Hello,

We sell gadgets for families online, and we'd like a small camera quadcopter with propeller guards. Beginners from ten years up will fly it in living rooms, and in the garden on still days. We plan on 100,000 a year.

It travels by parcel, ready to fly with its guards on, in a carton that measures 210 x 175 x 60 mm inside, padding included. Take-off mass is 160 g at most. It should hover for 9 minutes, and at full throttle lift at least one and a half times its own weight, so that a beginner can catch a drop. The camera has to look anywhere from level to straight down, moved from the handset in flight. Our handset works at 2.4 GHz and the picture goes to a phone by Wi-Fi; both must hold at 25 m. In a dim room the pilot must be able to tell nose from tail.

Most returns in this trade come from crashes and flat batteries. It should survive a 1 m fall onto a wooden floor, slide along walls and curtains, and bump into a flat hand without the blades touching. Customers must be able to change a propeller themselves with a small screwdriver. Charging is from the USB-C leads people already own, and a flat battery mustn't end the afternoon.

Use is at 0 to 40 °C. It has to pass EN 71-1 and EN IEC 62115, and UN 38.3 for shipping the battery.

The maker moulds and assembles plastic toys. Its moulds should open straight, with a slide only where there is no way round it. Assembly is by hand, with screwdrivers at benches.

Regards

## Design

**Four ducts in a parcel**

The carton and the 9 minutes pull against each other. Hovering takes less power with larger propellers, and larger propellers fill the carton. Each end of the aircraft also needs padding, because a parcel lands on its corners.

I lay four rotors out in a rectangle, with the fuselage between the left and right pairs. Two ducts in a row need 8 mm between their throats. A fuselage that holds a flat battery and its guides needs 38 mm. If I fill the carton's 175 mm length completely, the propellers can be 73 mm across. For the same lift, ideal hover power goes with 1/diameter, so that saves 14% against 63 mm, but leaves no padding at nose and tail. With 50 mm propellers there is plenty of padding, but the power rises by 63/50, or 26%, and 9 minutes become about 7. I take 63 mm in throats of 67 mm, which leaves 2 mm at the blade tips. The rotor axes stand 105 mm apart across and 75 mm along. Over the guards the aircraft is 185 x 155 x 50 mm, which leaves 12.5 mm for padding at each side, 10 mm at each end and 5 mm above and below.

My tally of the pieces comes to an estimated 143 g, so I specify that and size the drives for it. Hover then needs about 15,000 rpm and 3.0 mN m a rotor, or 0.0030 x 1,571 = 4.7 W at each shaft. Small brushed motors would do this for a while, but their brushes wear out, and worn motors come back as returns. I choose 1403 brushless outrunners that drive the propellers directly, rated 3.8 mN m with 5.3 at peak. At 20,000 rpm the lift is (20/15)² = 1.8 times the weight. At 8,500 rpm/V that speed takes 2.4 V, which leaves 1.3 V of the cell's 3.7 for losses in the cell, the driver and the winding. One diagonal pair turns clockwise and the other anticlockwise, so the torques of the two pairs cancel.

**Guards that are also the frame**

Thin hoops clipped to four arms would be light, but in a crash the arm takes the blow at its root. I make the guard rings the structure instead. Lower frame and upper shell are both ABS with 0.95 mm walls and meet at z = 24 mm. Each ring becomes a hollow section 5.5 mm wide and 9.1 mm high. Eight 1.7 mm screws close the body, and two 1.4 mm screws on each ring keep its halves together as a tube. The top edge of each duct has a 3.6 mm inlet radius.

Three spokes carry each motor from below. The inner one is 4.8 mm wide, against 2.4 for the others, because the leads run through it. The motor's plug is 5.8 x 1.9 mm and passes edgewise through a 6.3 x 2.8 mm window in the pod. Motors therefore arrive with their plugs on and nobody solders their leads at the bench.

The top has to open for propeller changes, so the cage can't be part of the shell. One cage covers the two rotors of a side, and the same moulding turned about fits the other side. It is PA6, which bends where ABS would crack. Six clips hold it, undercut by 10° so that a pull draws them in, and seven pegs keep it from spreading. The ribs are 2.7 mm deep and pass 5 mm above the propeller hubs. At 1.7 mm they would have 6 mm to go, but I estimate that 7 N would press them down to the hub. The greater depth makes them (2.7/1.7)³ = 4 times as stiff, so that it takes 7 x 4 x 5/6 = 23 N, and it covers no more of the duct.

For nose and tail, a coloured PC ring and foot at each motor are lit by a small board in the pod: blue in front, red behind.

**Ninety degrees of camera in a 33 mm nose**

The camera pod is 20 mm wide and a 2 g servo is 16 mm long. End to end on the tilt axis they need 36 mm, and the nose is 33 mm wide outside. A nose wide enough for that would cover part of the front ducts' inlets. So the servo sits behind the pod and drives it through gears inside the left cheek. A 30-tooth pitch on the servo and 20 teeth on the pod turn 60° of servo into 90° of camera.

The servo's rated 10 mN m becomes 6.7 at the pod. A torsion spring on the other trunnion takes 2.6 of that at level and 0.9 looking down, and it keeps the teeth on one flank so that the picture doesn't jitter with backlash. About 4 mN m are left for friction and the camera's ribbon. The pod's trunnions drop into open forks of the frame, and the upper shell closes them in with 0.1 mm above. No separate bearing caps are needed.

**Eight amps from one cell**

Hover draws 29 W, or about 8 A at 3.7 V. A 1.2 Ah cell gives 1.2/8 = 0.15 h, which is 9 minutes. At 25 C it can deliver 30 A against 21 A at full throttle.

A built-in battery would ground the aircraft during every charge, so the battery is a pack with its own protection and USB-C charger, and a charged spare gives the customer another flight. A hatch in the belly would cut through the floor that ties nose to tail, so the pack slides in from the tail on two rails. A fin off the middle refuses it upside down. Its latch is an arm 11 x 1.5 mm. About 5 N of thumb, 20 mm from the root, frees it, at 6 x 5 x 20/(11 x 1.5²) = 24 MPa. ABS yields at about 40, but how many presses the arm lasts is to be tested. Tray and lid are flame-retardant ABS, welded ultrasonically so that the cell can't be reached.

The main board lies above the battery on four silicone grommets, which keep propeller vibration from the gyro. The video board stands behind the servo. Its Wi-Fi module gives off 1.1 W into a 30 K/W heat sink, about 33 K above the air around it, so the belly has louvres below it and the warm air leaves under the brow. Both antennas end in forks in the right-hand wings, clear of the battery and the boards.

**Moulds and benches**

At 100,000 a year every plastic piece but the films is injection moulded. The shells open straight up and down: their slots, notches and clip ledges all face the opening. Only the battery lid needs a slide, for the room under its latch. Icon film, flow-camera window and foam pads are die cut, and the baffle under the icons is moulded silicone.

Assembly starts with the lower frame. Light rings and motors go in first, then LED boards and feet, flow camera, video board, main board, servo and camera pod. The upper shell comes with button, icons and switch board already in it, and is screwed on from below. Propellers, cages and battery follow. To change a propeller, the customer unclips a cage and undoes two screws. Pips under the blades and under the rings, one or two, show which propeller belongs where.

**What the brief gets**

The model below has none of the changes asked for here. Its release waits for all of them and for the tests.

- Carton: met, 185 x 155 x 50 mm, if the longer pack ends inside the guards.
- Mass under 160 g: open. The model comes to 143 g, as specified. A 1.6 Ah cell adds 23 x 0.4/1.2 = 8 g, which leaves 9 g for closer bars, stiffer cages, a longer pack case and better cooling, and whether they keep to that has to be worked out.
- Lift: 1.8 times the weight by calculation at 143 g, but 1.8 x 143/160 = 1.6 times at 160 g. The bars may take only about 5% of it before it falls under 1.5; to be tested with them in place. On a nearly empty or cold cell the throttle is held back to keep the rail over 3.2 V, and the lift that remains has to be worked out.
- Hover of 9 minutes: missed. It would take the whole cell, and landing with a tenth left gives 8.1 minutes. Hover power goes with weight to the power of 1.5, so at 160 g the cell must grow to 1.2/0.9 x (160/143)^1.5 = 1.6 Ah, and more for the lift that the bars cost. At the same width and height it gets 17 mm longer, but only 11 mm are free between the grip and the end of the guards, so its fit has to be worked out.
- Camera from level to straight down: the gears give 0 to 90°; whether friction and ribbon stay within the 4 mN m left has to be measured.
- Radio and picture at 25 m: to be tested.
- Nose and tail: met by colour.
- Fall of 1 m: 0.160 x 9.8 x 1 = 1.6 J at the heaviest; to be tested.
- Walls, curtains and a flat hand: the rings and cages stand outside the blades, but I estimate that 23 N on a cage presses it down to the hub. Half of 23 N x 5 mm is 0.058 J, which 160 g carries at 0.85 m/s. A faster bump on top of a cage still reaches the hub, so the cages must be stiffer or stand higher; by how much has to be worked out, then tested.
- Propeller change: met, with one small screwdriver.
- USB-C leads: met. Flying on: missed once the charged spare packs are used up, at 9 minutes each at most. The model has one pack, and how many spares are sold with it must be asked of the seller. The charger gives only 0.29 A, so a charge takes over 4 hours. It must give about 1 A, for a charge of the larger cell in about two hours; the heat in the closed pack has to be worked out.
- 0 to 40 °C: to be tested. In 40 °C air I estimate 75 to 84 °C at the gyro, whose limit is 85. The added weight makes the motor drivers hotter and can take it past that, so the main board needs better cooling.
- EN 71-1, EN IEC 62115 and UN 38.3: missed at the blades, the rest to be tested. The gaps between cage ring and rim are about 19 mm, so a finger can reach a blade, as it can from below between the spokes. Cages and duct bottoms need bars close enough to keep a child's finger off the blades, and their cost in weight and lift has to be worked out. They are the first thing to take to the test house, with the question whether cages that come off without a tool count as guards. If not, each needs a screw.
- Straight moulds: met but for one slide. Hand assembly: met, with some glue and tape besides the screws, but for the battery, which needs soldering and an ultrasonic welder. The pack is therefore bought in finished. The 51 screws are a lot of bench time, accepted so that the aircraft can be opened and repaired.

Dry PA6 is stiffer, so in a heated room in winter the cage clips may need more than twice their usual 2 to 3 N. Dry cages are to be tried for opening by hand and in the 1 m fall.

design.py (build123d, millimetres) builds the pieces and their assembly, and ends with product, the parts list, where each made piece names the folder of its shop programs. Its other words: bodies: what moves as one, the first standing still; joins: how the copies of a body hold; joints: a tree, each at 0 in the pose drawn; after: joints that move first; flexible: thin and springy; couples: gears, screws, belts and cables; springs: their two ends; cables: drawn only; order: each copy with the way it comes from, and how far; show: about six seconds of the product at work; set: formed after fitting; comes_out: pulls right out; limbs: a latch, tab or flap that bends as part of its piece; yearly: how many are made in a year; spec: the ratings, loads, sizes and flows of such a product; drives: what moves each axis; tools: tool points with their payload; balances: it walks, flies, swims or balances. Part 1 of 3:

FILE: design.py
"""Toy camera quadcopter with ring guards. The nose points to -y; the aircraft's left is +x."""
import math
from functools import cache

from build123d import *


# ---------------------------------------------------------------- airframe
WALL, DRAFT = 0.95, 1.0
ROTOR_X, ROTOR_Y = 52.5, 37.5
QUADRANTS = [(1, -1), (-1, -1), (-1, 1), (1, 1)]  # front left, front right, rear right, rear left
ROTORS = [(sx * ROTOR_X, sy * ROTOR_Y) for sx, sy in QUADRANTS]
GUARD_R, THROAT_R, LIP_R, WAIST_R = 39, 33.5, 3.6, 5
DECK_BOTTOM, DECK_TOP, DECK_LEAN = 18.7, 27.8, 14
SEAM = 24  # where shell and frame meet
WING_ANGLES, WING_ROOT = {-1: 127, 1: 123}, 12  # nose and tail wings leave the rings at these angles, and the tail wings run in to this x
NOSE_BLEND_X, NOSE_BLEND_R = 17.2, 3.5  # where the nose wings curve into the cheeks
# The back of the fuselage: y, crown z, crease x and z, knee x and z, foot x and z of the shoulder's flare.
BACK = [
    (-68, 37.5, 12.6, 37, 12.9, 33, 13.1, 23),
    (-67.2, 41.6, 12.8, 41, 13.4, 35, 13.6, 23),
    (-65, 45.3, 13, 44.3, 14.5, 37.5, 14.8, 23),
    (-61, 47.8, 13.2, 46.5, 16, 39.5, 16.3, 23),
    (-55, 49.1, 13.3, 47.6, 16.4, 40, 16.9, 23),
    (-46, 49.5, 13.3, 48, 16.5, 39.3, 17.1, 23.4),
    (-37.5, 49.3, 13.2, 47.7, 16.6, 38.5, 17.5, 25),
    (-28, 48.8, 13.1, 47.1, 16.6, 37.9, 18.7, 26.4),
    (-20, 48.2, 13, 46.3, 16.6, 37.6, 21.9, 27),
    (-13, 47.5, 12.9, 45.6, 16.6, 37.4, 26.8, 27.2),
    (-6, 46.8, 12.8, 44.7, 16.6, 37, 33, 27.4),
    (0, 46.1, 12.7, 44, 16.6, 36.6, 35.5, 27.4),
    (6, 45.3, 12.6, 43.2, 16.6, 36, 33, 27.4),
    (13, 44.3, 12.5, 42.2, 16.6, 35.1, 26.8, 27.2),
    (20, 43.2, 12.4, 41.1, 16.6, 34, 21.9, 27),
    (28, 41.8, 12.2, 39.7, 16.6, 32.7, 18.7, 26.4),
    (37.5, 40, 11.9, 38, 16.6, 31.3, 17.5, 25),
    (50, 37, 11.3, 35.3, 15.8, 29.7, 16.3, 23),
    (56, 34.6, 10.7, 33.3, 14.9, 28.9, 15.2, 23),
    (59.5, 32.7, 10.3, 31.6, 14.3, 28.4, 14.5, 23)]
TAIL = BACK[-1][0]
# The belly: y, bottom z, half width at the seam, corner radius
BELLY = [(-62, 23, 15.8, 0.7), (-59, 21.6, 16.5, 1.6), (-55, 17.8, 16.9, 3), (-50, 12.3, 17, 4), (-43, 8, 17.2, 4), (-36, 7, 17.3, 4),
         (0, 7, 17.3, 4), (38, 7, 17.3, 4), (50, 7, 16.3, 3.3), (56, 7, 15.2, 2.7), (TAIL, 7, 14.5, 2.4)]
BELLY_Z = 7
FLOOR = BELLY_Z + WALL
RECESS_HALF, RECESS_Y, BROW_Z, CHEEK_ROOM_Y, CHEEK_ROOM_Z = 11.3, -47.4, 46, -63.5, 43
BULKHEAD_Y = -41.4
PANEL_W, PANEL_L, PANEL_T, PANEL_Y, PANEL_Z, PANEL_SLOPE, PANEL_RIM, PANEL_R = 20.4, 24.4, 0.5, -29.5, 49.6, -1.7, 1.1, 1.5
BUTTON_D, BUTTON_Y, BUTTON_Z, BUTTON_SLOPE, BUTTON_SKIRT = 10.6, -5.4, 46.9, -6.5, 44
BOSS_D, PILOT_D, CLEAR_D, SINK_D, SINK_Z = 3.6, 1.35, 2.1, 3.6, 20.2  # for 1.7 mm thread-forming screws
SHELL_SCREWS = [(s * x, y) for s in (-1, 1) for x, y in ((19.6, -55.6), (20.6, 57.8), (36, 0), (63, 0))]
# Angles run round the rear left ring. Two small screws on each ring close its halves into a tube
RING_SCREW_ANGLES, RING_SCREW_R, RING_SINK_Z = (-8, 72), 35.95, 22.35
RING_BOSS_D, RING_PILOT_D, RING_CLEAR_D, RING_SINK_D = 2.8, 1.1, 1.7, 2.9
TONGUE_ANGLES, TONGUE_SPAN = (12, 98), 9
PRY_ANGLE, PRY_SPAN, PRY_Z = 91, 3.4, 22.5  # a notch under the seam, to open it by
ANTENNA_ANGLE, ANTENNA_R, ANTENNA_Z, ANTENNA_D = 135, 36, 21.4, 1.1  # forks in the two right wings
LOUVRE_W, LOUVRE_PITCH = 1.3, 2.5

# ---------------------------------------------------------------- motor pods
SPOKE_ANGLE = 220  # the inner spoke of the rear left pod; the other two stand 120 degrees from it
SPOKE_W, WIRE_SPOKE_W, SPOKE_BLEND, WIRE_WAY, SLOT_FROM = 2.4, 4.8, 1.2, 2.6, 21
EYE_TO, LEAD_WINDOW = 29, (2, 8.3)  # the motor's plug passes edgewise through the spoke and the seat
SPOKE_AT_POD, SPOKE_AT_RING = (7.5, 13.2), (18.9, 22.6)  # bottom and top
POD_R, POD_BOTTOM, POD_TOP, SEAT_Z, RING_TOP = 10.7, 7.3, 15.2, 13, 18.5
MOTOR_Z, BELL_R, BELL_BOTTOM, BELL_TOP, SHAFT_D = 14, 8.5, 16, 22.5, 1.5
MOTOR_PCD, MOTOR_SCREWS, MOTOR_SCREW_Z, LIGHT_R, LEAD_R = 11, (45, 135, 225, 315), 11.6, 7, 6.7
MOTOR_BASE_R, DOWEL_AT, DOWEL_D = 7, (0, 4.1), 1.8
LED_BOARD_D, LED_BOARD_T, LED_BOARD_Z, LED_KEY, LED_PADS = 17.6, 0.8, 8, 135, [(5.5, -0.9), (5.5, 0.9)]
FOOT_TIP_R, FOOT_SCREW_Z = 2.9, 6.5

# ---------------------------------------------------------------- propellers and cages
PROP_R, HUB_R, HUB_TOP, PROP_SCREW_R, PROP_SCREW_Z = 31.5, 5.5, 28.8, 3.3, 27
# A blade: distance from the axis, half chord in plan, z of the trailing and the leading edge, camber, thickness.
BLADE = [(3.6, 3, 23.2, 27.7, 0.2, 1.3), (7, 4.2, 23, 28.1, 0.3, 1.2), (12.5, 5.8, 22.8, 28.45, 0.4, 1.1), (18, 6.2, 22.9, 28.4, 0.4, 1.0),
         (25, 5.3, 23.8, 27.7, 0.3, 0.9), (30, 4.4, 24.3, 27, 0.2, 0.8), (31.7, 3.6, 24.6, 26.7, 0.2, 0.8)]
BLADE_EDGE, BLADE_TIP_R, BLADE_SECTIONS = 0.7, 2, 16
BLADE_ANGLES = [139, 299, 137, 135]
HANDS = [-1, 1, -1, 1]  # 1 turns anticlockwise, seen from above
PIPS, PIP_D, PIP_PITCH = {-1: 1, 1: 2}, 1, 2.2  # so many pips under each blade and under its ring tell the hands apart
CAGE_TOP, CAGE_FLAT_R, CAGE_RING_R, RIB, RIB_DEPTH, RIM_OUT, RIM_IN, SKIRT_Z = 36.5, 28.5, 17.7, 1.4, 2.7, 1.0, 1.4, 26.3
CAGE_NODES = [(-3.1, -1.9), (5.6, 1.8)]  # from the rear left rotor's axis
CAGE_LEGS = [(0, 121), (0, -95), (1, 58), (1, -26)]  # the node that each leg leaves, and where it meets the rim
CAGE_END, BAR_W, BAR_TOP = 122.5, 4.6, 30.6
CLIP_ANGLES, CLIP_SPAN, CLIP_BOTTOM, CLIP_R = (112, 35, -46), 10, 22, 40.3
SWELL, SWELL_R, SWELL_SPAN = 0.45, 28, 42  # the rim swells where a clip's notch would weaken it
CLIP_BARB, CLIP_HOOK, CLIP_PLAY = 0.8, math.tan(math.radians(10)), 0.15  # barb and ledge are undercut
LEG_FOOT_R, LEG_FOOT_D = 37.1, 2.3
PEG_D, PEG_L, BAR_PEG_X = 1.3, 2, 49.3  # pegs under legs and bar keep the cage from spreading

# ---------------------------------------------------------------- camera
TILT_Y, TILT_Z = -53, 33.3
HOUSING_R, HOUSING_HALF, HOUSING_FRONT, HOUSING_SPLIT, HOUSING_WALL = 10, 10, -11.5, 2.2, 1.1
BARREL_R, LENS_FACE, BEZEL_R, LENS_D = 9.5, -15.5, 7.5, 8.6
WINDOW_R, WINDOW_T, WINDOW_INDEX = 14, 1, 1.49  # the dome's radius; its thickness and refractive index
TRUNNION_D, TRUNNION_END, COLLAR_X, FORK_HALF, FLAT = 3, 15.1, 10.35, 2.7, 1.0
STOP_X, STOP_R, STOP_Z = (7, 9), 11.35, 32.55  # a lug on the pod meets a fin of the frame 4 degrees above level
# A toothed sector on the servo turns a gear on the left trunnion, inside the cheek
GEAR_MODULE, POD_TEETH, SERVO_TEETH, BACKLASH, MESH_ANGLE = 0.7, 20, 30, 0.1, -16
GEAR_X, GEAR_T, GEAR_HUB_D, TILT_RANGE = 12.85, 1.6, 5.4, 90
GEAR_RATIO, CENTRES = SERVO_TEETH / POD_TEETH, GEAR_MODULE * (POD_TEETH + SERVO_TEETH) / 2 + 0.1
SERVO_Y, SERVO_Z = TILT_Y + CENTRES * math.cos(math.radians(MESH_ANGLE)), TILT_Z + CENTRES * math.sin(math.radians(MESH_ANGLE))
SERVO_W, SERVO_X, SERVO_H = 8.2, (-5.6, 10.4), (SERVO_Z - 12, SERVO_Z + 4)
SPLINE_D, SPLINE_ROOT_D, SPLINE_TEETH, SERVO_SHAFT_X, HORN_SCREW_X = 3, 2.6, 15, 13.1, 14.1  # the 2 g servo's 15-tooth spline
# A torsion spring on the right trunnion keeps the teeth on one flank: 2.6 N mm at level, 0.9 looking down
SPRING_WIRE, SPRING_R, SPRING_COILS, SPRING_PITCH, SPRING_WOUND = 0.3, 2, 5.75, 0.35, 140
SPRING_X, SPRING_FLAT, SPRING_TANG, SPRING_LEG = -12.75, 0.6, 1.3, 11.5
MODULE_W, MODULE_SEAT, MODULE_BACK = 8.5, -10, -6

# ---------------------------------------------------------------- boards and battery
MAIN_HALF, MAIN_Y, MAIN_Z, MAIN_T = 14, (-19.5, 44), 27.3, 1.0
MAIN_SCREWS = [(x, y) for x in (-10.6, 10.6) for y in (-4, 39.5)]
GROMMET_BORE, GROMMET_WAIST, GROMMET_FLANGE = 2.4, 3.5, 1.1
PLUG_PITCH, MOTOR_PLUG_PITCH, MOTOR_PLUG_L = 1.2, 1.8, 5.6
MOTOR_PLUGS = [(sx * 11, 16 if sy > 0 else -13.8, 90 * sx) for sx, sy in QUADRANTS]  # x, y, turn
LIGHT_PLUGS = [(sx * 11, 8.2 if sy > 0 else 2.2, 90 * sx) for sx, sy in QUADRANTS]
SERVO_PLUG, VIDEO_PLUG, PANEL_PLUG, BAROMETER = (-4, -8.5, 0), (3.5, -8.5, 0), (11, 27, -90), (-9, 28)
POWER_PINS, POWER_PIN_D, POWER_BLADE, EAR_Y, ANTENNA_PAD = [(x, -16.2) for x in (-2.5, 2.5)], 1.9, (0.8, 2.8), -17.6, (-4, 42)
VIDEO_HALF, VIDEO_Y, VIDEO_Z, VIDEO_T = 13.5, -27.5, (12.5, 37), 1.0
VIDEO_LINK, VIDEO_MODULE, CAMERA_SOCKET, FLOW_SOCKET = (7.5, 20.6, 180), (0, 8.8), (0, 21.3), (-6, 21.3)  # on the board; plug and sockets at its top edge
WIFI_W, WIFI_T, SINK_W, SINK_H, SINK_FINS = 15.4, 2.4, 14, 5, 6
FLOW_Y, FLOW_W, FLOW_WINDOW_D, FLOW_RIBBON_X = -26.6, 8, 7, -10
SWITCH_HALF, SWITCH_Y, SWITCH_Z, SWITCH_T, SWITCH_H = 9, (-41, 10.5), 38.9, 0.8, 2.5
SWITCH_SCREWS, SWITCH_PLUG, EYE_D, EYE_T = [(0, 7), (0, -14)], (5.5, -1, -90), 6, 1.4
ICON_PITCH = (8.2, 6.8)
PAD_W, PAD_T, PAD_R, PAD_SQUEEZED = 8, 3, 0.5, 2.1
PACK_HALF, PACK_FRONT, PACK_Z, PACK_WALL, PACK_PLAY = 12.9, -13.5, (8.4, 21.6), 1.0, 0.25
CELL, CELL_Y, CELL_TABS = (23, 50, 10), 32.8, [(-5, 4.3), (1, 4.3)]
PACK_BOARD_HALF, PACK_BOARD_Y, PACK_BOARD_Z, PACK_BOARD_T = 11.6, (-12.3, 6.3), 12.3, 1.0
SOCKET, USB_Y, USB_W, USB_H = (9, 5.6, 4.4), -1.5, 9.2, 3.5  # the opening is that of a USB-C socket
THERMISTOR, THERMISTOR_PADS, CHARGE_LIGHTS = (3.6, 12, 0.5), [(6.3, 5), (8.1, 5)], [(-9.4, -1.4), (-9.4, -3.6)]
LATCH_W, LATCH_ROOT, LATCH_Z, LATCH_T, TOOTH_H, LATCH_ANGLE = 11, 45, 24.7, 1.5, 1.2, -6
GRIP_W, GRIP_END, GRIP_Z, GRIP_T, GRIP_LIP = 14, 66.5, 20.4, 1.2, 1.8
KEY_X, RAIL_X, RAMP = (2.5, 3.7), (7.3, 8.5), (1.6, 0.8)
WELD_RIDGE, WELD_FLASH = (0.45, 0.3), (0.4, 0.25)  # width and height

PODS = [Location((x, y, 0), math.degrees(math.atan2(sy * math.sin(math.radians(SPOKE_ANGLE)), sx * math.cos(math.radians(SPOKE_ANGLE)))))
        for (x, y), (sx, sy) in zip(ROTORS, QUADRANTS)]  # +X of each runs along its inner spoke
PANEL_PLANE = Plane(Location((0, PANEL_Y, PANEL_Z), (PANEL_SLOPE, 0, 0)))
LID_Z = PACK_Z[1] - PACK_WALL
CUT = Mode.SUBTRACT


# ================================================================ shapes that recur
def polar(r, angle, centre=(0, 0)):
    return centre[0] + r * math.cos(math.radians(angle)), centre[1] + r * math.sin(math.radians(angle))


def slab(x0, x1, y0, y1, z0, z1, taper=0.0, r=0.0):
    """A block of this outline at z0, which narrows by taper on its way to z1; r rounds its upright edges."""
    with BuildPart() as block:
        with BuildSketch(Plane.XY.offset(z0)):
            with Locations(((x0 + x1) / 2, (y0 + y1) / 2)):
                RectangleRounded(abs(x1 - x0), abs(y1 - y0), r) if r else Rectangle(abs(x1 - x0), abs(y1 - y0))
        extrude(amount=z1 - z0)
        if taper:
            draft(block.faces().filter_by(lambda f: abs(f.normal_at().Z) < 0.1), Plane((0, 0, z0), z_dir=(0, 0, z1 - z0)), taper)
    return block.part


def post(x, y, z0, z1, d, taper=0.0):
    """A round post of diameter d at z0, which narrows by taper on its way to z1."""
    plane, high = Plane((x, y, z0), x_dir=(1, 0, 0), z_dir=(0, 0, z1 - z0)), abs(z1 - z0)
    return Solid.make_cone(d / 2, d / 2 - high * math.tan(math.radians(taper)), high, plane) if taper else Solid.make_cylinder(d / 2, high, plane)


def pilot(x, y, z0, z1, d, taper=0.6):
    """A screw's drafted hole, open at z0, of diameter d halfway in."""
    return post(x, y, z0, z1, d + abs(z1 - z0) * math.tan(math.radians(taper)), taper)


def turned(points, middle=0.0, span=360.0):
    """The outline (r, z), revolved about z through span degrees round the direction middle."""
    with BuildPart() as body:
        with BuildSketch(Plane.XZ.rotated((0, 0, middle - span / 2 if span < 360 else 0))):
            Polygon(*points, align=None)
        revolve(axis=Axis.Z, revolution_arc=span)
    return body.part


def across(points, x0, x1):
    """The outline (y, z), extruded from x0 to x1."""
    with BuildPart() as body:
        with BuildSketch(Plane.YZ.offset(x0)):
            Polygon(*points, align=None)
        extrude(amount=x1 - x0, dir=(1, 0, 0))
    return body.part


def round_the_rings(points, angles, span, quadrants=QUADRANTS):
    """Arcs of the outline (r, z) on the guard rings; the angles are those of the rear left ring, mirrored to the others."""
    mirrored = lambda a, sx, sy: sy * (a if sx > 0 else 180 - a)
    return [turned(points, mirrored(a, sx, sy), span).moved(Pos(sx * ROTOR_X, sy * ROTOR_Y)) for sx, sy in quadrants for a in angles]


def on_the_rings(r, angles, quadrants=QUADRANTS):
    """Points on the guard rings, at angles as for round_the_rings."""
    return [(sx * x, sy * y) for sx, sy in quadrants for x, y in (polar(r, a, (ROTOR_X, ROTOR_Y)) for a in angles)]


RING_SCREWS = on_the_rings(RING_SCREW_R, RING_SCREW_ANGLES)


def eased(rows, count):
    """Rows at even steps, on curves that pass through the given ones and never overshoot them."""
    steps = [math.hypot(b[0] - a[0], max(abs(v - u) for u, v in zip(a[1:], b[1:]))) for a, b in zip(rows, rows[1:])]
    rates = [[(v - u) / h for u, v in zip(a, b)] for a, b, h in zip(rows, rows[1:], steps)]
    slopes = [rates[0], *([2 * p * q / (p + q) if p * q > 0 else 0 for p, q in zip(a, b)] for a, b in zip(rates, rates[1:])), rates[-1]]
    out = []
    for i in range(count):
        s, k = i * sum(steps) / (count - 1), 0
        while k < len(steps) - 1 and s > steps[k]:
            s, k = s - steps[k], k + 1
        t, h = s / steps[k], steps[k]
        out.append([(1 + 2 * t) * (1 - t) ** 2 * a + t * (1 - t) ** 2 * h * p + t * t * (3 - 2 * t) * b + t * t * (t - 1) * h * q
                    for a, b, p, q in zip(rows[k], rows[k + 1], slopes[k], slopes[k + 1])])
    return out


def between(rows, y0, y1):
    """The stretch of the rows from y0 to y1."""
    fine = eased(rows, 400)
    at = lambda y: (y, *min(fine, key=lambda row: abs(row[0] - y))[1:])
    return [at(y0), *(row for row in rows if y0 + 1 < row[0] < y1 - 1), at(y1)]


# ================================================================ the skin
def back_section(y, crown, crease_x, crease_z, knee_x, knee_z, foot_x, foot_z, wall):
    """Crown, facet and flare. The sections lean a little toward the middle, which drafts nose and tail."""
    at = lambda x, z: Vector(x, y - y / 3000 * (z - SEAM), z)
    heel_x, heel_z, base = knee_x + 0.2 * (foot_x - knee_x) + 0.1, foot_z + 0.6, SEAM - 3
    crown, crease_x, crease_z, knee_x, knee_z = crown - 1.05 * wall, crease_x - 0.7 * wall, crease_z - 1.05 * wall, knee_x - 1.05 * wall, knee_z - 0.3 * wall
    heel_x, heel_z, foot_x, foot_z = heel_x - 1.05 * wall, heel_z - wall, foot_x - 1.05 * wall, foot_z - 1.1 * wall
    edges = [Edge.make_bezier(at(-crease_x, crease_z), at(0, 2 * crown - crease_z), at(crease_x, crease_z)), Edge.make_line(at(-foot_x, base), at(foot_x, base))]
    for s in (1, -1):
        edges += [Edge.make_line(at(s * crease_x, crease_z), at(s * knee_x, knee_z)),
                  Edge.make_bezier(at(s * knee_x, knee_z), at(s * heel_x, heel_z), at(s * foot_x, foot_z)),
                  Edge.make_line(at(s * foot_x, foot_z), at(s * foot_x, base))]
    return Wire(edges)


@cache
def back(wall=0.0):
    """The fuselage above the seam with its shoulders; with a wall, the room inside."""
    rows = between(BACK, CHEEK_ROOM_Y, TAIL - wall) if wall else BACK
    return Solid.make_loft([back_section(*row, wall) for row in eased(rows, 56)])


def belly_section(y, bottom, half, corner, wall):
    at = lambda x, z: Vector(x, y + y / 3000 * (z - SEAM), z)
    top, low = SEAM + 2, bottom + wall * (1.4 if bottom > 9 else 1 + 0.2 * (bottom - BELLY_Z))
    side, corner = lambda z: half - wall - (SEAM - z) * math.tan(math.radians(1.5)), corner - 0.7 * wall
    edges = [Edge.make_line(at(-side(top), top), at(side(top), top)), Edge.make_line(at(corner - side(low), low), at(side(low) - corner, low))]
    for s in (1, -1):
        edges += [Edge.make_line(at(s * side(top), top), at(s * side(low + corner), low + corner)),
                  Edge.make_bezier(at(s * side(low + corner), low + corner), at(s * side(low), low), at(s * (side(low) - corner), low))]
    return Wire(edges)


@cache
def belly(wall=0.0):
    """The fuselage below the seam; with a wall, the room inside."""
    rows = between(BELLY, -53, TAIL - wall) if wall else BELLY
    return Solid.make_loft([belly_section(*row, wall) for row in eased(rows, 44)])


def deck_plan(inset=0.0):
    """The outline round the four rings, their wings and their waists."""
    r = GUARD_R - inset
    leaves = {sy: polar(r, angle, (ROTOR_X, ROTOR_Y)) for sy, angle in WING_ANGLES.items()}
    inward = lambda start, sy, x: (x, start[1] + (start[0] - x) / math.tan(math.radians(WING_ANGLES[sy])))
    centre = inward(polar(GUARD_R + NOSE_BLEND_R, WING_ANGLES[-1], (ROTOR_X, ROTOR_Y)), -1, NOSE_BLEND_X)
    blend = [polar(NOSE_BLEND_R + inset, angle, centre) for angle in (WING_ANGLES[-1] + 180, 285, 270)]
    roots = {-1: blend[0], 1: inward(leaves[1], 1, WING_ROOT)}
    waist_angle = -math.degrees(math.asin(ROTOR_Y / (GUARD_R + WAIST_R)))
    waist = polar(r, waist_angle, (ROTOR_X, ROTOR_Y))
    waist_x = polar(GUARD_R + WAIST_R, waist_angle, (ROTOR_X, ROTOR_Y))[0] - WAIST_R - inset
    with BuildSketch() as plan:
        with BuildLine():
            for s in (1, -1):
                x, y = roots[1] if s > 0 else blend[-1]
                Line((-x, s * y), (x, s * y))
                ThreePointArc(*((s * x, -y) for x, y in blend))
                ThreePointArc((s * waist[0], waist[1]), (s * waist_x, 0), (s * waist[0], -waist[1]))
            for sx, sy in QUADRANTS:
                root, leave = roots[sy], leaves[sy]
                Line((sx * root[0], sy * root[1]), (sx * leave[0], sy * leave[1]))
                ThreePointArc((sx * leave[0], sy * leave[1]), (sx * (ROTOR_X + r), sy * ROTOR_Y), (sx * waist[0], sy * waist[1]))
        make_face()
    return plan.sketch.face()


@cache
def upper_deck(wall=0.0):
    """Rings and wings above the seam, with the ducts' inlet lips; with a wall, the room inside."""
    with BuildPart() as deck:
        extrude(deck_plan(wall).moved(Pos(0, 0, SEAM - 1)), DECK_TOP - wall - SEAM + 1, dir=(0, 0, 1))
        draft(deck.faces().filter_by(lambda f: abs(f.normal_at().Z) < 0.1), Plane.XY.offset(SEAM), DRAFT)
        if not wall:
            fillet(deck.faces().sort_by(Axis.Z)[-1].edges(), 1)
        add([post(x, y, 0, 40, 2 * (THROAT_R + wall)) for x, y in ROTORS], mode=CUT)
        fillet([edge for wire in deck.faces().sort_by(Axis.Z)[-1].inner_wires() for edge in wire.edges()], LIP_R - wall)
    return deck.part


@cache
def lower_deck(wall=0.0):
    """Rings and wings below the seam; with a wall, the room inside."""
    with BuildPart() as deck:
        extrude(deck_plan(wall).moved(Pos(0, 0, SEAM + 1)), SEAM + 1 - DECK_BOTTOM - wall, dir=(0, 0, -1))
        draft(deck.faces().filter_by(lambda f: abs(f.normal_at().Z) < 0.1), Plane((0, 0, SEAM), z_dir=(0, 0, -1)), DECK_LEAN)
        if not wall:
            fillet(deck.faces().sort_by(Axis.Z)[0].edges(), 1.4)
        lean = 1.2 if wall else -1.2
        for x, y in ROTORS:
            add(post(x, y, SEAM - 10, SEAM + 5, 2 * (THROAT_R + wall + 10 * math.tan(math.radians(lean))), lean), mode=CUT)
    return deck.part


@cache
def recess(wall=0.0):
    """The camera's recess between the cheeks; with a wall, the outside of its lining."""
    return slab(-RECESS_HALF - wall, RECESS_HALF + wall, -75, RECESS_Y + wall, SEAM - 1, 52, -DRAFT, 1.2 + wall)


def recess_window():
    """The opening under the brow, in which the back of the camera pod turns."""
    return slab(-10.7, 10.7, RECESS_Y - 2, RECESS_Y + 3, SEAM - 1, BROW_Z, 0.6)


def trunnion_slots(play=0.0):
    """Slots in the cheeks, open below, which the frame's forks fill; their roofs keep the trunnions in"""
    half, roof, reach = FORK_HALF - play, TILT_Z + TRUNNION_D / 2 + 0.1 - 2 * play, RECESS_HALF + 1.6
    return across([(TILT_Y - half - 0.3, SEAM - 1), (TILT_Y + half + 0.3, SEAM - 1), (TILT_Y + half, roof), (TILT_Y - half, roof)], -reach, reach)


def trunnion_seats():
    """The forks' round seats with their lead-in"""
    r, top = TRUNNION_D / 2 + 0.1, TILT_Z + TRUNNION_D / 2
    with BuildPart() as seats:
        with BuildSketch(Plane.YZ):
            with BuildLine():
                Polyline((TILT_Y - r, TILT_Z), (TILT_Y - r, top - 0.6), (TILT_Y - r - 0.4, top), (TILT_Y + r + 0.4, top), (TILT_Y + r, top - 0.6), (TILT_Y + r, TILT_Z))
                ThreePointArc((TILT_Y + r, TILT_Z), (TILT_Y, TILT_Z - r), (TILT_Y - r, TILT_Z))
            make_face()
        extrude(amount=TRUNNION_END, both=True)
    return seats.part


def latch_notch():
    """The notch in the tail, through which the battery's key and latch pass; the tooth catches behind its edge"""
    return slab(-LATCH_W / 2 - 0.7, LATCH_W / 2 + 0.7, TAIL - 2, TAIL + 1, SEAM - 1, LATCH_Z + 0.25, 3)


def leg_feet():
    """Where the three outer legs of the cage stand on the rear left ring."""
    legs = [Edge.make_line(CAGE_NODES[node], polar(GUARD_R + 1.5, angle)) for node, angle in CAGE_LEGS if angle > -90]
    return [(ROTOR_X + foot.X, ROTOR_Y + foot.Y) for foot in (leg.intersect(Edge.make_circle(LEG_FOOT_R))[0] for leg in legs)]


def cage_pegs(sides=(1, -1)):
    return [(sx * x, y) for sx in sides for x, y in [(BAR_PEG_X, 0), *((x, sy * y) for x, y in leg_feet() for sy in (1, -1))]]


def panel_window():
    return slab(-PANEL_W / 2 + 1.6, PANEL_W / 2 - 1.6, PANEL_Y - PANEL_L / 2 + 1.5, PANEL_Y + PANEL_L / 2 - 1.5, 45, 51, -DRAFT, 1)


# ================================================================ shells
@cache
def make_upper_shell():
    with BuildPart() as room:
        add(back(WALL))
        add(upper_deck(WALL))
        add([recess(WALL), slab(-20, 20, -70, RECESS_Y, CHEEK_ROOM_Z, 55)], mode=CUT)
        # The ring screws' bosses, each on a rib across the ring
        add([post(x, y, SEAM - 2, DECK_TOP, RING_BOSS_D, -DRAFT) for x, y in RING_SCREWS], mode=CUT)
        add(round_the_rings([(THROAT_R, SEAM - 2), (GUARD_R, SEAM - 2), (GUARD_R, DECK_TOP), (THROAT_R, DECK_TOP)], RING_SCREW_ANGLES, 3.2), mode=CUT)
    with BuildPart() as shell:
        add(back())
        add(upper_deck())
        with BuildSketch(PANEL_PLANE):
            RectangleRounded(PANEL_W + 2 * PANEL_RIM, PANEL_L + 2 * PANEL_RIM, 2.6)
        extrude(amount=-3.6, taper=-5)
        add(room.part, mode=CUT)
        split(bisect_by=Plane.XY.offset(SEAM))
        add(recess(), mode=CUT)
        add(recess_window(), mode=CUT)
        add([trunnion_slots(), latch_notch()], mode=CUT)
        with BuildSketch(PANEL_PLANE.offset(-PANEL_T)):
            RectangleRounded(PANEL_W + 0.2, PANEL_L + 0.2, 1.6)
        extrude(amount=2, mode=CUT)
        add([panel_window(), post(0, BUTTON_Y, 43, 50, BUTTON_D + 0.4, -DRAFT)], mode=CUT)
        # Screw bosses, locating tongues, and ribs that hold the button's eye and the video board down
        add([post(x, y, SINK_Z + WALL, DECK_TOP - 0.5, BOSS_D, -DRAFT) for x, y in SHELL_SCREWS])
        add([pilot(x, y, SINK_Z, SINK_Z + 6.5, PILOT_D) for x, y in SHELL_SCREWS], mode=CUT)
        add([post(x, y, RING_SINK_Z + WALL, SEAM + 0.5, RING_BOSS_D - 0.1, -DRAFT) for x, y in RING_SCREWS])
        add([pilot(x, y, RING_SINK_Z, RING_SINK_Z + 4.5, RING_PILOT_D) for x, y in RING_SCREWS], mode=CUT)
        inside = GUARD_R - WALL
        add(round_the_rings([(inside - 1.3, SEAM - 1.4), (inside - 0.5, SEAM - 1.4), (inside - 0.1, SEAM), (inside + 0.3, SEAM), (inside + 0.3, DECK_TOP - 0.6),
                             (inside - 1.4, DECK_TOP - 0.6)], TONGUE_ANGLES, TONGUE_SPAN))
        board_top = SWITCH_Z + SWITCH_T
        eye_y = SWITCH_SCREWS[0][1]
        add([slab(-0.5, 0.5, eye_y + s * 1.2, eye_y + s * (EYE_D / 2 - 0.1), board_top + EYE_T, head, -0.6) for s, head in ((-1, 45), (1, 44.4))])
        for (x, y), head in zip(SWITCH_SCREWS, (44.6, 47.1)):
            add(post(x, y, board_top, head, BOSS_D, -DRAFT))
            add(pilot(x, y, SWITCH_Z, head - 0.2, PILOT_D), mode=CUT)
        add([slab(s * 10.1, s * 11.1, VIDEO_Y - 2.5, VIDEO_Y + 1.5, VIDEO_Z[1] + 0.25, 47.2, -0.6) for s in (1, -1)])
        # Holes for the cages' pegs, and undercut ledges for their clips
        add([post(x, y, DECK_TOP - 1.6, DECK_TOP + 1, PEG_D + 0.2) for x, y in cage_pegs()], mode=CUT)
        add(round_the_rings([(GUARD_R - 0.1, SEAM - 1), (GUARD_R - 0.1, SEAM), (GUARD_R - 1.1, SEAM + CLIP_HOOK), (GUARD_R - 1.1, SEAM - 1)], CLIP_ANGLES, CLIP_SPAN + 1), mode=CUT)
    return shell.part


def spoke_z(r, edge):
    """The height of a spoke's bottom (0) or top (1) edge at r from the rotor's axis."""
    return SPOKE_AT_POD[edge] + (SPOKE_AT_RING[edge] - SPOKE_AT_POD[edge]) * (r - POD_R) / (THROAT_R - POD_R)


def spoke_section(r, width):
    low = max(spoke_z(r, 0), POD_BOTTOM + 0.1 + 0.3 * (r - POD_R + 1))
    with BuildSketch(Plane.YZ.offset(r)) as section:
        Polygon((-width / 2, low), (width / 2, low), (width / 2 - 0.15, spoke_z(r, 1)), (0.15 - width / 2, spoke_z(r, 1)), align=None)
        fillet(section.vertices().group_by(Axis.Y)[-1], 0.8)
    return section.sketch


def spoke(width):
    """A spoke along +X from pod to ring, drafted, with a rounded top; its root flares into the pod."""
    root, neck = POD_R - 1, POD_R + 2
    with BuildPart() as bar:
        loft([spoke_section(root + t * (neck - root), width + 2 * SPOKE_BLEND * (1 - t) ** 2) for t in (0, 0.5, 1)])
        loft([spoke_section(r, width) for r in (neck, THROAT_R + 0.5)], ruled=True)
    return bar.part


def wire_ways():
    """In the inner spoke: a slot that is open above near the ring, and a channel that is open below near the pod.
    Where they overlap they make an eye for the plugs"""
    way = lambda points, floor, mouth: across(points, -WIRE_WAY, WIRE_WAY).rotate(Axis.Z, -90) & slab(0, GUARD_R, -WIRE_WAY / 2, WIRE_WAY / 2, floor, mouth, -0.6)
    r0, r1, step = POD_R - 1.6, THROAT_R + WALL + 0.2, SLOT_FROM + 0.4
    channel = way([(r0, 5), (EYE_TO + 0.7, 5), (EYE_TO, spoke_z(EYE_TO, 0) + 1.4), (step + 0.3, spoke_z(step, 0) + 1.5), (step, spoke_z(step, 1) - 1.1),
                   (POD_R, SEAT_Z - WALL - 0.1), (r0, SEAT_Z - WALL - 0.1)], DECK_BOTTOM, 4)
    slot = way([(SLOT_FROM, spoke_z(SLOT_FROM, 0) + 1.1), (THROAT_R, DECK_BOTTOM + 1.3), (r1, DECK_BOTTOM + 1.3), (r1, SEAM + 1), (SLOT_FROM - 0.4, SEAM + 1)], SEAT_Z, SEAM + 2)
    return channel, slot


def motor_holes():
    """Four M1.6 on an 11 mm circle, and the window for the leads and their plug"""
    return [*(post(*polar(MOTOR_PCD / 2, a), 11, 15, 1.9) for a in MOTOR_SCREWS), slab(*LEAD_WINDOW, -1.4, 1.4, 11, 15, r=0.5)]


@cache
def motor_pod():
    """A pod with its three spokes, about the rotor's axis."""
    with BuildPart() as pod:
        add(turned([(0, SEAT_Z), (POD_R - 1.2, SEAT_Z), (POD_R - 1.1, POD_TOP), (POD_R - 0.1, POD_TOP), (POD_R, POD_BOTTOM + 0.5), (POD_R - 0.2, POD_BOTTOM),
                    (POD_R - 1.05, POD_BOTTOM), (POD_R - 1.15, SEAT_Z - WALL), (BOSS_D / 2 + 0.05, SEAT_Z - WALL), (BOSS_D / 2, LED_BOARD_Z + LED_BOARD_T),
                    (0, LED_BOARD_Z + LED_BOARD_T)]))
        add([spoke(WIRE_SPOKE_W), *(spoke(SPOKE_W).rotate(Axis.Z, a) for a in (120, -120))])
        # Pads under the motor's screws keep their tips from the winding; a key clocks the LED board
        add([post(*polar(MOTOR_PCD / 2, a), MOTOR_SCREW_Z, SEAT_Z - 0.5, BOSS_D, -DRAFT) for a in MOTOR_SCREWS])
        add(slab(LED_BOARD_D / 2 - 0.5, POD_R - 0.8, -0.5, 0.5, LED_BOARD_Z + 0.1, SEAT_Z - 0.5, -DRAFT).rotate(Axis.Z, LED_KEY))
        add([*motor_holes(), post(0, 0, 8, 14, PILOT_D), *(post(*polar(LIGHT_R, a), 11, 14, 2.8) for a in (90, 180, 270))], mode=CUT)
        # A dowel clocks light ring and motor
        add(post(*DOWEL_AT, SEAT_Z - 0.5, MOTOR_Z + 1.2, DOWEL_D))
        chamfer([edge for edge in pod.edges(Select.LAST).filter_by(GeomType.CIRCLE) if edge.radius < DOWEL_D and edge.center().Z > MOTOR_Z], 0.4)
    return pod.part


def chin(wall=0.0):
    """The camera's opening in the lower frame; with a wall, the outside of its lining"""
    return slab(-RECESS_HALF - wall, RECESS_HALF + wall, -75, BULKHEAD_Y + wall, SEAM + 1, 3, -0.6, 0.5 + wall)


def battery_bay(y0, y1):
    return slab(-PACK_HALF - PACK_PLAY - 0.05, PACK_HALF + PACK_PLAY + 0.05, y0, y1, SEAM + 1, FLOOR + 0.05, 0.7)


def vents():
    """Openings in the belly under the four brackets that hold the battery down, and the brackets' lead-in ramps"""
    under, (run, rise) = PACK_Z[1] + PACK_PLAY, RAMP
    roof = lambda y: across([(y - 4, 4), (y - 4, under), (y + 2.5 - run, under), (y + 2.5 + run, under + 2 * rise), (y + 2.5 + run, 4)], -20, 20)
    return [slab(x - math.copysign(2.3, x), math.copysign(PACK_HALF + PACK_PLAY + 0.16, x), y - 2.8, y + 2.8, under + 1.2, 5, -0.55) & roof(y) for x, y in MAIN_SCREWS]


def louvres(rim=0.0, low=BELLY_Z - 1, high=FLOOR + 0.5):
    """Slots in the belly under the video board and its heat sink; the warm air leaves under the brow"""
    half = LOUVRE_W / 2 + rim
    slots = [(k * LOUVRE_PITCH, -20.4, PACK_FRONT - 1) for k in range(-2, 3)] + [(s * (7.5 + k * LOUVRE_PITCH), -29.5, -22.3) for s in (1, -1) for k in range(2)]
    return [slab(x - half, x + half, y0 - rim, y1 + rim, low, high, r=0.5) for x, y0, y1 in slots]


def pry_notches():
    return round_the_rings([(GUARD_R - 1.8, PRY_Z), (GUARD_R + 0.5, PRY_Z), (GUARD_R + 0.6, SEAM + 1), (GUARD_R - 1.9, SEAM + 1)], [PRY_ANGLE], PRY_SPAN)


def bracket(x, y):
    """A wall beside the battery, a shelf over it, and two gussets that carry the main board's post down to the belly's side"""
    s, side, under, top = math.copysign(1, x), PACK_HALF + PACK_PLAY + 0.15, PACK_Z[1] + PACK_PLAY, MAIN_Z - 2.1
    outline = [(abs(x), under + 0.5), (abs(x), top), (side + 1.8, top), (16.7, DECK_BOTTOM + 0.5), (16.7, 7.4), (side + 0.5, 7.4), (side + 0.5, under + 0.5)]
    gusset = across([(s * u, z) for u, z in outline], -y - 3, -y + 3).rotate(Axis.Z, -90)
    return [slab(s * side, s * (side + 1), y - 2.5, y + 2.5, under + 1.4, 7.4, -0.5), slab(x - s * 2.2, s * (side + 0.5), y - 2.45, y + 2.45, under, under + 1.4, 2 * DRAFT),
            *(gusset & slab(0, s * 20, at - 0.45, at + 0.45, top + 0.1, 7, -0.5) for at in (y - 1.9, y + 1.9))]


@cache
def make_lower_frame():
    with BuildPart() as room:
        add(belly(WALL))
        add(lower_deck(WALL))
        add(chin(WALL), mode=CUT)
        add([post(x, y, SINK_Z + WALL, DECK_BOTTOM - 0.5, SINK_D + 2 * WALL, -DRAFT) for x, y in SHELL_SCREWS], mode=CUT)
        add([post(x, y, RING_SINK_Z + WALL, DECK_BOTTOM - 0.5, RING_SINK_D + 2 * WALL, -DRAFT) for x, y in RING_SCREWS], mode=CUT)
        jaw, top = ANTENNA_D / 2 - 0.03, ANTENNA_Z + 1.2
        add(round_the_rings([(THROAT_R, DECK_BOTTOM), (THROAT_R, top), (ANTENNA_R - jaw - 0.3, top), (ANTENNA_R - jaw, top - 0.5), (ANTENNA_R - jaw, ANTENNA_Z - 0.6), (ANTENNA_R + jaw, ANTENNA_Z - 0.6),
                             (ANTENNA_R + jaw, top - 0.5), (ANTENNA_R + jaw + 0.3, top), (GUARD_R + 1, top), (GUARD_R + 1, DECK_BOTTOM)], [ANTENNA_ANGLE], 1.6, QUADRANTS[1:3]), mode=CUT)
        add(round_the_rings([(GUARD_R - 2.05, SEAM + 2), (GUARD_R - 2.4, DECK_BOTTOM), (GUARD_R + 1, DECK_BOTTOM), (GUARD_R + 1, SEAM + 2)], CLIP_ANGLES, CLIP_SPAN + 4), mode=CUT)
    with BuildPart() as fittings:
        # Servo pocket: two side walls and two seat ribs
        (x0, x1), behind = SERVO_X, SERVO_Y + SERVO_W / 2
        add([slab(x + s * 0.2, x + s * 1.1, BULKHEAD_Y + 0.5, behind + 0.9, SEAM - 1.5, 7.4, -0.5) for x, s in ((x0, -1), (x1, 1))])
        add([slab(x - 0.45, x + 0.45, BULKHEAD_Y + 0.5, behind + 0.5, SERVO_H[0], 7.4, -0.5) for x in (x0 + 3, x0 + 9)])
        # Flow camera pocket and the video board's slots
        half = FLOW_W / 2 + 0.1
        add(slab(-half - 1, half + 1, FLOW_Y - half - 0.5, FLOW_Y + half + 1, FLOOR + 3, 7.4, -DRAFT))
        add(slab(-half, half, FLOW_Y - half, FLOW_Y + half, FLOOR + 0.5, FLOOR + 4, -0.5), mode=CUT)
        add([slab(s * (VIDEO_HALF - 1.2), s * (VIDEO_HALF + 1.25), VIDEO_Y - VIDEO_T - 1.2, VIDEO_Y + 1.2, SEAM - 1.5, 7.4, -0.5) for s in (1, -1)])
        add([slab(s * (VIDEO_HALF + 0.5), s * 16.7, VIDEO_Y - VIDEO_T + 0.05, VIDEO_Y - 0.05, DECK_BOTTOM + 0.5, 7.4, -0.5) for s in (1, -1)])
        add(slab(-VIDEO_HALF - 0.2, VIDEO_HALF + 0.2, VIDEO_Y - VIDEO_T - 0.1, VIDEO_Y + 0.1, VIDEO_Z[0], SEAM, -0.5), mode=CUT)
        # Battery: two rails, which end in its stops and in forks for the plug's ears, and four brackets that guide it and carry the main board
        add([slab(s * RAIL_X[0], s * RAIL_X[1], EAR_Y - 3.4, PACK_FRONT - 0.05, 17, 7.4, -0.5) for s in (1, -1)])
        add([slab(-9, 9, EAR_Y - 0.8, EAR_Y + 0.8, PACK_BOARD_Z, 18, -0.5), slab(-9, 9, PACK_FRONT - 0.5, PACK_FRONT + 1, PACK_BOARD_Z - 0.5, 18, -0.5)], mode=CUT)
        add([slab(s * RAIL_X[0], s * RAIL_X[1], PACK_FRONT - 0.5, TAIL - 0.5, PACK_Z[0], 7.4) for s in (1, -1)])
        for x, y in MAIN_SCREWS:
            add(bracket(x, y))
        add(belly(), mode=Mode.INTERSECT)
    with BuildPart() as frame:
        add(belly())
        add(lower_deck())
        add(room.part, mode=CUT)
        split(bisect_by=Plane.XY.offset(SEAM), keep=Keep.BOTTOM)
        add([chin(), battery_bay(TAIL - 3, TAIL + 2)], mode=CUT)
        add(fittings.part)
        # The wall that the servo is taped to, and the fin that stops the camera
        add([slab(x0 + 0.1, x1 - 0.1, behind + 0.15, behind + 1.05, SERVO_Z, SEAM - 2, -0.5), slab(x0 - 1, x1 + 1, behind + 0.06, behind + 1.14, SEAM - 1.6, 7.6, -0.5)])
        add([slab(*STOP_X, TILT_Y + HOUSING_R + 0.4, BULKHEAD_Y + 0.9, SEAM, end, 0.6) for end in (STOP_Z, 12)])
        add([motor_pod().moved(place) for place in PODS])
        for way in wire_ways():
            add([way.moved(place) for place in PODS], mode=CUT)
        add([post(x, y, PACK_Z[1] + 1, MAIN_Z - GROMMET_FLANGE, BOSS_D + 0.4, 2 * DRAFT) for x, y in MAIN_SCREWS])
        add([post(x, y, PACK_Z[1], MAIN_Z, PILOT_D) for x, y in MAIN_SCREWS], mode=CUT)
        add([*vents(), *louvres(), *pry_notches()], mode=CUT)
        add([post(x, y, SINK_Z, 15, SINK_D, -DRAFT) for x, y in SHELL_SCREWS], mode=CUT)
        add([post(x, y, 18, SEAM, CLEAR_D) for x, y in SHELL_SCREWS], mode=CUT)
        add([post(x, y, RING_SINK_Z, 15, RING_SINK_D, -DRAFT) for x, y in RING_SCREWS], mode=CUT)
        add([post(x, y, 18, SEAM, RING_CLEAR_D) for x, y in RING_SCREWS], mode=CUT)
        for quadrant, hand in zip(QUADRANTS, HANDS):
            pips = [SPOKE_ANGLE + k * math.degrees(PIP_PITCH / ANTENNA_R) for k in range(PIPS[hand])]
            add([post(x, y, DECK_BOTTOM + 0.3, DECK_BOTTOM - 0.5, PIP_D) for x, y in on_the_rings(ANTENNA_R, pips, [quadrant])])
        add(post(0, FLOW_Y, 6, BELLY_Z + PANEL_T, FLOW_WINDOW_D + 0.2), mode=CUT)
        add(post(0, FLOW_Y, 6, 10, 4.6), mode=CUT)
        # Notches in which the cages' clips catch under the upper shell
        add(round_the_rings([(GUARD_R - 1.05, SEAM + 1), (GUARD_R - 1.3, DECK_BOTTOM), (GUARD_R + 1, DECK_BOTTOM), (GUARD_R + 1, SEAM + 1)], CLIP_ANGLES, CLIP_SPAN + 1), mode=CUT)
        # Forks that bear the camera's trunnions
        add([trunnion_slots(0.1) & slab(s * (COLLAR_X + 0.1), s * (RECESS_HALF + WALL), -60, -45, SEAM, TILT_Z + 2, 0.6) for s in (1, -1)])
        add(trunnion_seats(), mode=CUT)
        # The rib that the tilt spring's leg bears on
        leg_x, leg_y = SPRING_X - SPRING_COILS * SPRING_PITCH, TILT_Y - SPRING_R - SPRING_WIRE / 2
        add(slab(leg_x - 1.2, -RECESS_HALF - 0.5, leg_y - 1, leg_y - 0.01, SEAM, DECK_BOTTOM + 0.5, -0.5))
    return frame.part


# ================================================================ cage
def cage_dome(drop=0.0):
    """All that lies under the cage's top, less drop, about a rotor's axis."""
    with BuildPart() as dome:
        with BuildSketch(Plane.XZ) as profile:
            knee, rim = CAGE_FLAT_R - 0.35 * drop, GUARD_R + 3
            Polygon((0, 15), (rim, 15), (rim, CAGE_TOP - drop - 0.76 * (rim - knee)), (knee, CAGE_TOP - drop), (0, CAGE_TOP - drop), align=None)
            fillet(profile.vertices().group_by(Axis.Y)[-1].sort_by(Axis.X)[-1], 8 - drop)
        revolve(axis=Axis.Z)
    return dome.part.rotate(Axis.Z, 180)


@cache
def cage_web():
    """The ribs over the rear left rotor, about its axis: four legs from two nodes, and a ring that is open toward the fuselage."""
    with BuildSketch() as plan:
        with BuildLine(mode=Mode.PRIVATE) as lines:
            legs = [Line(CAGE_NODES[node], polar(GUARD_R + 1.5, angle)) for node, angle in CAGE_LEGS]
            Line(*CAGE_NODES)
            ends = [leg.intersect(Edge.make_circle(CAGE_RING_R))[0] for leg in legs[:2]]
            ThreePointArc(ends[0], (CAGE_RING_R, 0), ends[1])
        for line in lines.edges():
            SlotArc(line, RIB)
        corners = [v for v in plan.vertices() if Vector(v).length < CAGE_RING_R + 3 and len(sides := [e for e in plan.edges() if any((Vector(w) - Vector(v)).length < 1e-5 for w in e.vertices())]) == 2
                   and min(e.length for e in sides) > 3]
        fillet(corners, 1)
    with BuildPart() as web:
        extrude(plan.sketch.moved(Pos(0, 0, 20)), 20, dir=(0, 0, 1))
        add(cage_dome(), mode=Mode.INTERSECT)
        add(cage_dome(RIB_DEPTH), mode=CUT)
        tops = Compound([f for f in web.faces() if f.normal_at().Z > 0.5]).edges()
        sides = Compound([f for f in web.faces() if abs(f.normal_at().Z) < 0.1]).edges()
        fillet([e for e in tops if e in sides], 0.5)
        add(slab(-50, 50, -ROTOR_Y, 50, DECK_TOP + 0.3, 40) & post(0, 0, 20, 40, 2 * (GUARD_R + 0.4)), mode=Mode.INTERSECT)
    return web.part


def clip_windows():
    """The notches in the rim over the clips' barbs."""
    half, low = GUARD_R * math.sin(math.radians(CLIP_SPAN / 2)) + 0.15, SEAM + 0.1
    window = slab(GUARD_R - RIM_IN - 0.3, GUARD_R + 1, -half, half, low, DECK_TOP + 2, -3.5) & post(0, 0, low, DECK_TOP + 2, 2 * GUARD_R + 0.2, -DRAFT)
    return [window.moved(Location((ROTOR_X, s * ROTOR_Y, 0), s * angle)) for s in (1, -1) for angle in CLIP_ANGLES]

@cache
def make_cage():
    """The left cage; the right one is the same piece, turned about."""
    top, out = DECK_TOP + RIM_OUT, GUARD_R + RIM_OUT
    end = polar(60, CAGE_END, (ROTOR_X, ROTOR_Y))
    with BuildPart() as cage:
        extrude(deck_plan(-RIM_OUT).moved(Pos(0, 0, SKIRT_Z)), top - SKIRT_Z, dir=(0, 0, 1))
        fillet(cage.faces().sort_by(Axis.Z)[-1].edges(), 0.6)
        swell = turned([(SWELL_R - 0.9, SKIRT_Z + 0.05), (SWELL_R, SKIRT_Z + 0.05), (SWELL_R, top - 0.55), (SWELL_R - 0.5, top - 0.05), (SWELL_R - 0.9, top - 0.05)], 0, SWELL_SPAN)
        add([swell.moved(Location((ROTOR_X, s * ROTOR_Y, 0), s * angle) * Pos(out + SWELL - SWELL_R, 0)) for s in (1, -1) for angle in CLIP_ANGLES])
        extrude(deck_plan(-0.1).moved(Pos(0, 0, SKIRT_Z)), DECK_TOP - SKIRT_Z, dir=(0, 0, 1), mode=CUT)
        extrude(deck_plan(RIM_IN).moved(Pos(0, 0, SKIRT_Z)), 5, dir=(0, 0, 1), mode=CUT)
        with BuildSketch():
            Polygon(end, (ROTOR_X, ROTOR_Y), (ROTOR_X, -ROTOR_Y), (end[0], -end[1]), (100, -end[1]), (100, end[1]), align=None)
        extrude(amount=40, dir=(0, 0, 1), mode=Mode.INTERSECT)
        with BuildSketch(Plane.YZ.offset(ROTOR_X - 4.5)) as bar:
            with Locations((0, DECK_TOP)):
                Rectangle(BAR_W, BAR_TOP - DECK_TOP, align=(Align.CENTER, Align.MIN))
            fillet(bar.vertices().group_by(Axis.Y)[-1], 2)
        extrude(amount=22.3)
        add(slab(ROTOR_X - 4.5, ROTOR_X - 2.5, -BAR_W / 2, BAR_W / 2, DECK_TOP, BAR_TOP - 0.4))  # the root of the two inner legs
        add(slab(ROTOR_X - 1.5, ROTOR_X + 16, -1.2, 1.2, DECK_TOP - 1, BAR_TOP - 1.2, 3, 1), mode=CUT)
        web = cage_web().moved(Pos(ROTOR_X, ROTOR_Y))
        add([web, web.mirror(Plane.XZ)])
        dome = cage_dome(-0.15).moved(Pos(ROTOR_X, ROTOR_Y))
        feet = [post(x, y, DECK_TOP, CAGE_TOP, LEG_FOOT_D) & dome for x, y in leg_feet()]
        add([*feet, *(foot.mirror(Plane.XZ) for foot in feet)])
        with Locations(*((x, y, DECK_TOP) for x, y in cage_pegs([1]))):
            add(turned([(0, 0.2), (PEG_D / 2, 0.2), (PEG_D / 2, 0.7 - PEG_L), (PEG_D / 2 - 0.3, -PEG_L), (0, -PEG_L)]))
        left, barb, root = [(1, 1), (1, -1)], GUARD_R - CLIP_BARB, GUARD_R + 0.12
        catch = lambda r: (r, SEAM - CLIP_PLAY + (GUARD_R - 0.1 - r) * CLIP_HOOK)
        add(round_the_rings([catch(barb), (barb, SEAM - 0.45), (GUARD_R + 0.3, CLIP_BOTTOM), (CLIP_R - 0.06, CLIP_BOTTOM), (CLIP_R, SKIRT_Z + 0.5),
                             (root, SKIRT_Z + 0.5), catch(root)], CLIP_ANGLES, CLIP_SPAN, left))
        add(clip_windows(), mode=CUT)
    return cage.part


# ================================================================ rotors
def blade_section(r, half, trailing, leading, camber, thick, hand):
    at = lambda y, z: Vector(r, hand * y, z)
    middle, edge = (trailing + leading) / 2 + camber, BLADE_EDGE / 2
    return Wire([Edge.make_bezier(at(-half, trailing + edge), at(0, middle + camber + thick - edge), at(half, leading + edge)), Edge.make_line(at(half, leading + edge), at(half, leading - edge)),
                 Edge.make_bezier(at(half, leading - edge), at(0, middle + camber - thick + edge), at(-half, trailing - edge)), Edge.make_line(at(-half, trailing - edge), at(-half, trailing + edge))])


def propeller(pips):
    """The anticlockwise propeller, with so many pips under each blade."""
    with BuildPart() as blade:
        add(Solid.make_loft([blade_section(*row, 1) for row in eased(BLADE, BLADE_SECTIONS)]))
        with BuildSketch(Plane.XY.offset(20)) as tip:
            Polygon((0, -8), (PROP_R - 7.5, -8), (PROP_R + 1.5, -2.2), (PROP_R + 1.5, 2.2), (PROP_R - 7.5, 8), (0, 8), align=None)
            Circle(PROP_R, mode=Mode.INTERSECT)
            fillet([corner for corner in tip.vertices() if corner.X > PROP_R - 1 and abs(corner.Y) > 1], BLADE_TIP_R)
        extrude(amount=10, mode=Mode.INTERSECT)
        add([post(HUB_R + 3 + k * PIP_PITCH, 0, 25.75, 24.85, PIP_D) for k in range(pips)])
    with BuildPart() as rotor:
        add(post(0, 0, BELL_TOP, HUB_TOP, 2 * HUB_R, 0.6).rotate(Axis.Z, 60))
        fillet(rotor.edges().filter_by(GeomType.CIRCLE).sort_by(Axis.Z)[-1], 0.3)
        with PolarLocations(0, 3):
            add(blade.part)
        add(post(0, 0, 22, 29, SHAFT_D + 0.04), mode=CUT)
        for s in (1, -1):
            add(post(s * PROP_SCREW_R, 0, 22, 29, 1.6), mode=CUT)
            add(post(s * PROP_SCREW_R, 0, PROP_SCREW_Z, 29, 2.7), mode=CUT)
            add(turned([(1.9, 22), (4.4, 22), (4.3, HUB_TOP - 1.2), (2, HUB_TOP - 1.2)], s * 90, 84), mode=CUT)  # coring
    return rotor.part


def make_propeller_ccw():
    return propeller(PIPS[1])


def make_propeller_cw():
    other_hand = propeller(PIPS[-1])
    with BuildPart() as rotor:
        add(mirror(other_hand, Plane.XZ, mode=Mode.PRIVATE))
    return rotor.part


def make_motor_stator():
    """Base, bearing tube with its two bearings, and nine wound teeth of a 1403 outrunner"""
    with BuildPart() as stator:
        add(turned([(0.78, MOTOR_Z), (MOTOR_BASE_R, MOTOR_Z), (MOTOR_BASE_R, 15.6), (2.3, 15.6), (2.3, 16.8), (3.2, 16.8), (3.2, 19.8), (2.3, 19.8), (2.3, 20.6), (0.78, 20.6),
                    (0.78, 18.6), (1.5, 18.6), (1.5, 16), (0.78, 16)]))
        add([*(post(*polar(MOTOR_PCD / 2, a), 13, 16, 1.6) for a in MOTOR_SCREWS), slab(4.6, 8, -1.5, 1.5, 13, 16), post(*DOWEL_AT, 13, 16, DOWEL_D + 0.1)], mode=CUT)
        with PolarLocations(0, 9):
            add([slab(3, 6.5, -0.5, 0.5, 16.8, 19.8), slab(3.6, 6.1, -1.15, 1.15, 16.3, 20.3, r=0.5), turned([(6.3, 16.8), (7, 16.8), (7, 19.8), (6.3, 19.8)], 0, 30)])
    return stator.part


def make_motor_rotor():
    """The bell with twelve magnets, the shaft and its clip."""
    with BuildPart() as rotor:
        add(turned([(0, 13.2), (0.75, 13.2), (0.75, 13.55), (1.6, 13.55), (1.6, 13.95), (0.75, 13.95), (0.75, 20.65), (2, 20.65), (2, 21), (4.8, 21), (5.4, 21.6), (8, 21.2), (8, BELL_BOTTOM),
                    (BELL_R, BELL_BOTTOM), (BELL_R, BELL_TOP - 0.7), (BELL_R - 0.7, BELL_TOP), (0.75, BELL_TOP), (0.75, 27.3), (0.5, 27.6), (0, 27.6)]))
        add([turned([(7.2, 16.6), (8.1, 16.6), (8.1, 20), (7.2, 20)], a, 24) for a in range(0, 360, 30)])
        add([turned([(5.5, 20.8), (7.5, 20.8), (7.5, 23), (5.5, 23)], a, 44) for a in range(30, 360, 60)], mode=CUT)
        add([post(s * PROP_SCREW_R, 0, 20.8, 23, 1.4) for s in (1, -1)], mode=CUT)
    return rotor.part


@cache
def make_light_ring():
    """A ring on the pod's rim; its floor, clamped under the motor, takes up the light."""
    with BuildPart() as ring:
        add(turned([(2.2, SEAT_Z), (POD_R - 1.45, SEAT_Z), (POD_R - 1.3, SEAT_Z + 0.3), (POD_R - 1.2, POD_TOP + 0.05), (POD_R - 0.05, POD_TOP + 0.05), (POD_R - 0.1, RING_TOP),
                    (BELL_R + 0.6, RING_TOP), (BELL_R + 0.5, BELL_BOTTOM + 0.1), (BELL_R - 0.1, POD_TOP + 0.1), (BELL_R - 0.15, MOTOR_Z), (2.2, MOTOR_Z)]))
        fillet(ring.edges().filter_by(GeomType.CIRCLE).group_by(Axis.Z)[-1].sort_by(SortBy.RADIUS)[-1], 0.9)
        # Four ribs with a lead-in centre the motor's base
        seat = MOTOR_BASE_R + 0.05
        add([turned([(seat, MOTOR_Z - 0.2), (BELL_R + 0.2, MOTOR_Z - 0.2), (BELL_R + 0.2, POD_TOP + 0.2), (seat + 0.5, POD_TOP + 0.2), (seat, POD_TOP - 0.4)], a, 10) for a in MOTOR_SCREWS])
        add([*motor_holes(), post(*DOWEL_AT, 11, 15, DOWEL_D + 0.15)], mode=CUT)
    return ring.part


@cache
def make_foot():
    """A lit cone under the pod, whose screw clamps the LED board."""
    r, sink = POD_R - 1.15, SINK_D / 2
    with BuildPart() as foot:
        add(turned([(sink + 0.1, 0), (FOOT_TIP_R, 0), (r, POD_BOTTOM - 0.3), (r, POD_BOTTOM + 0.3), (r - 0.2, LED_BOARD_Z - 0.1), (r - 1.05, LED_BOARD_Z - 0.1), (r - 1.1, POD_BOTTOM + 0.05),
                    (3.95, 2.6), (sink + 1.1, 2.6), (sink + 1, LED_BOARD_Z), (CLEAR_D / 2, LED_BOARD_Z), (CLEAR_D / 2, FOOT_SCREW_Z), (sink, FOOT_SCREW_Z)]))
    return foot.part


# ================================================================ camera, about the tilt axis
def along_y(solid):
    """A solid built along z, laid so that its z is the product's y."""
    return solid.rotate(Axis.X, -90)
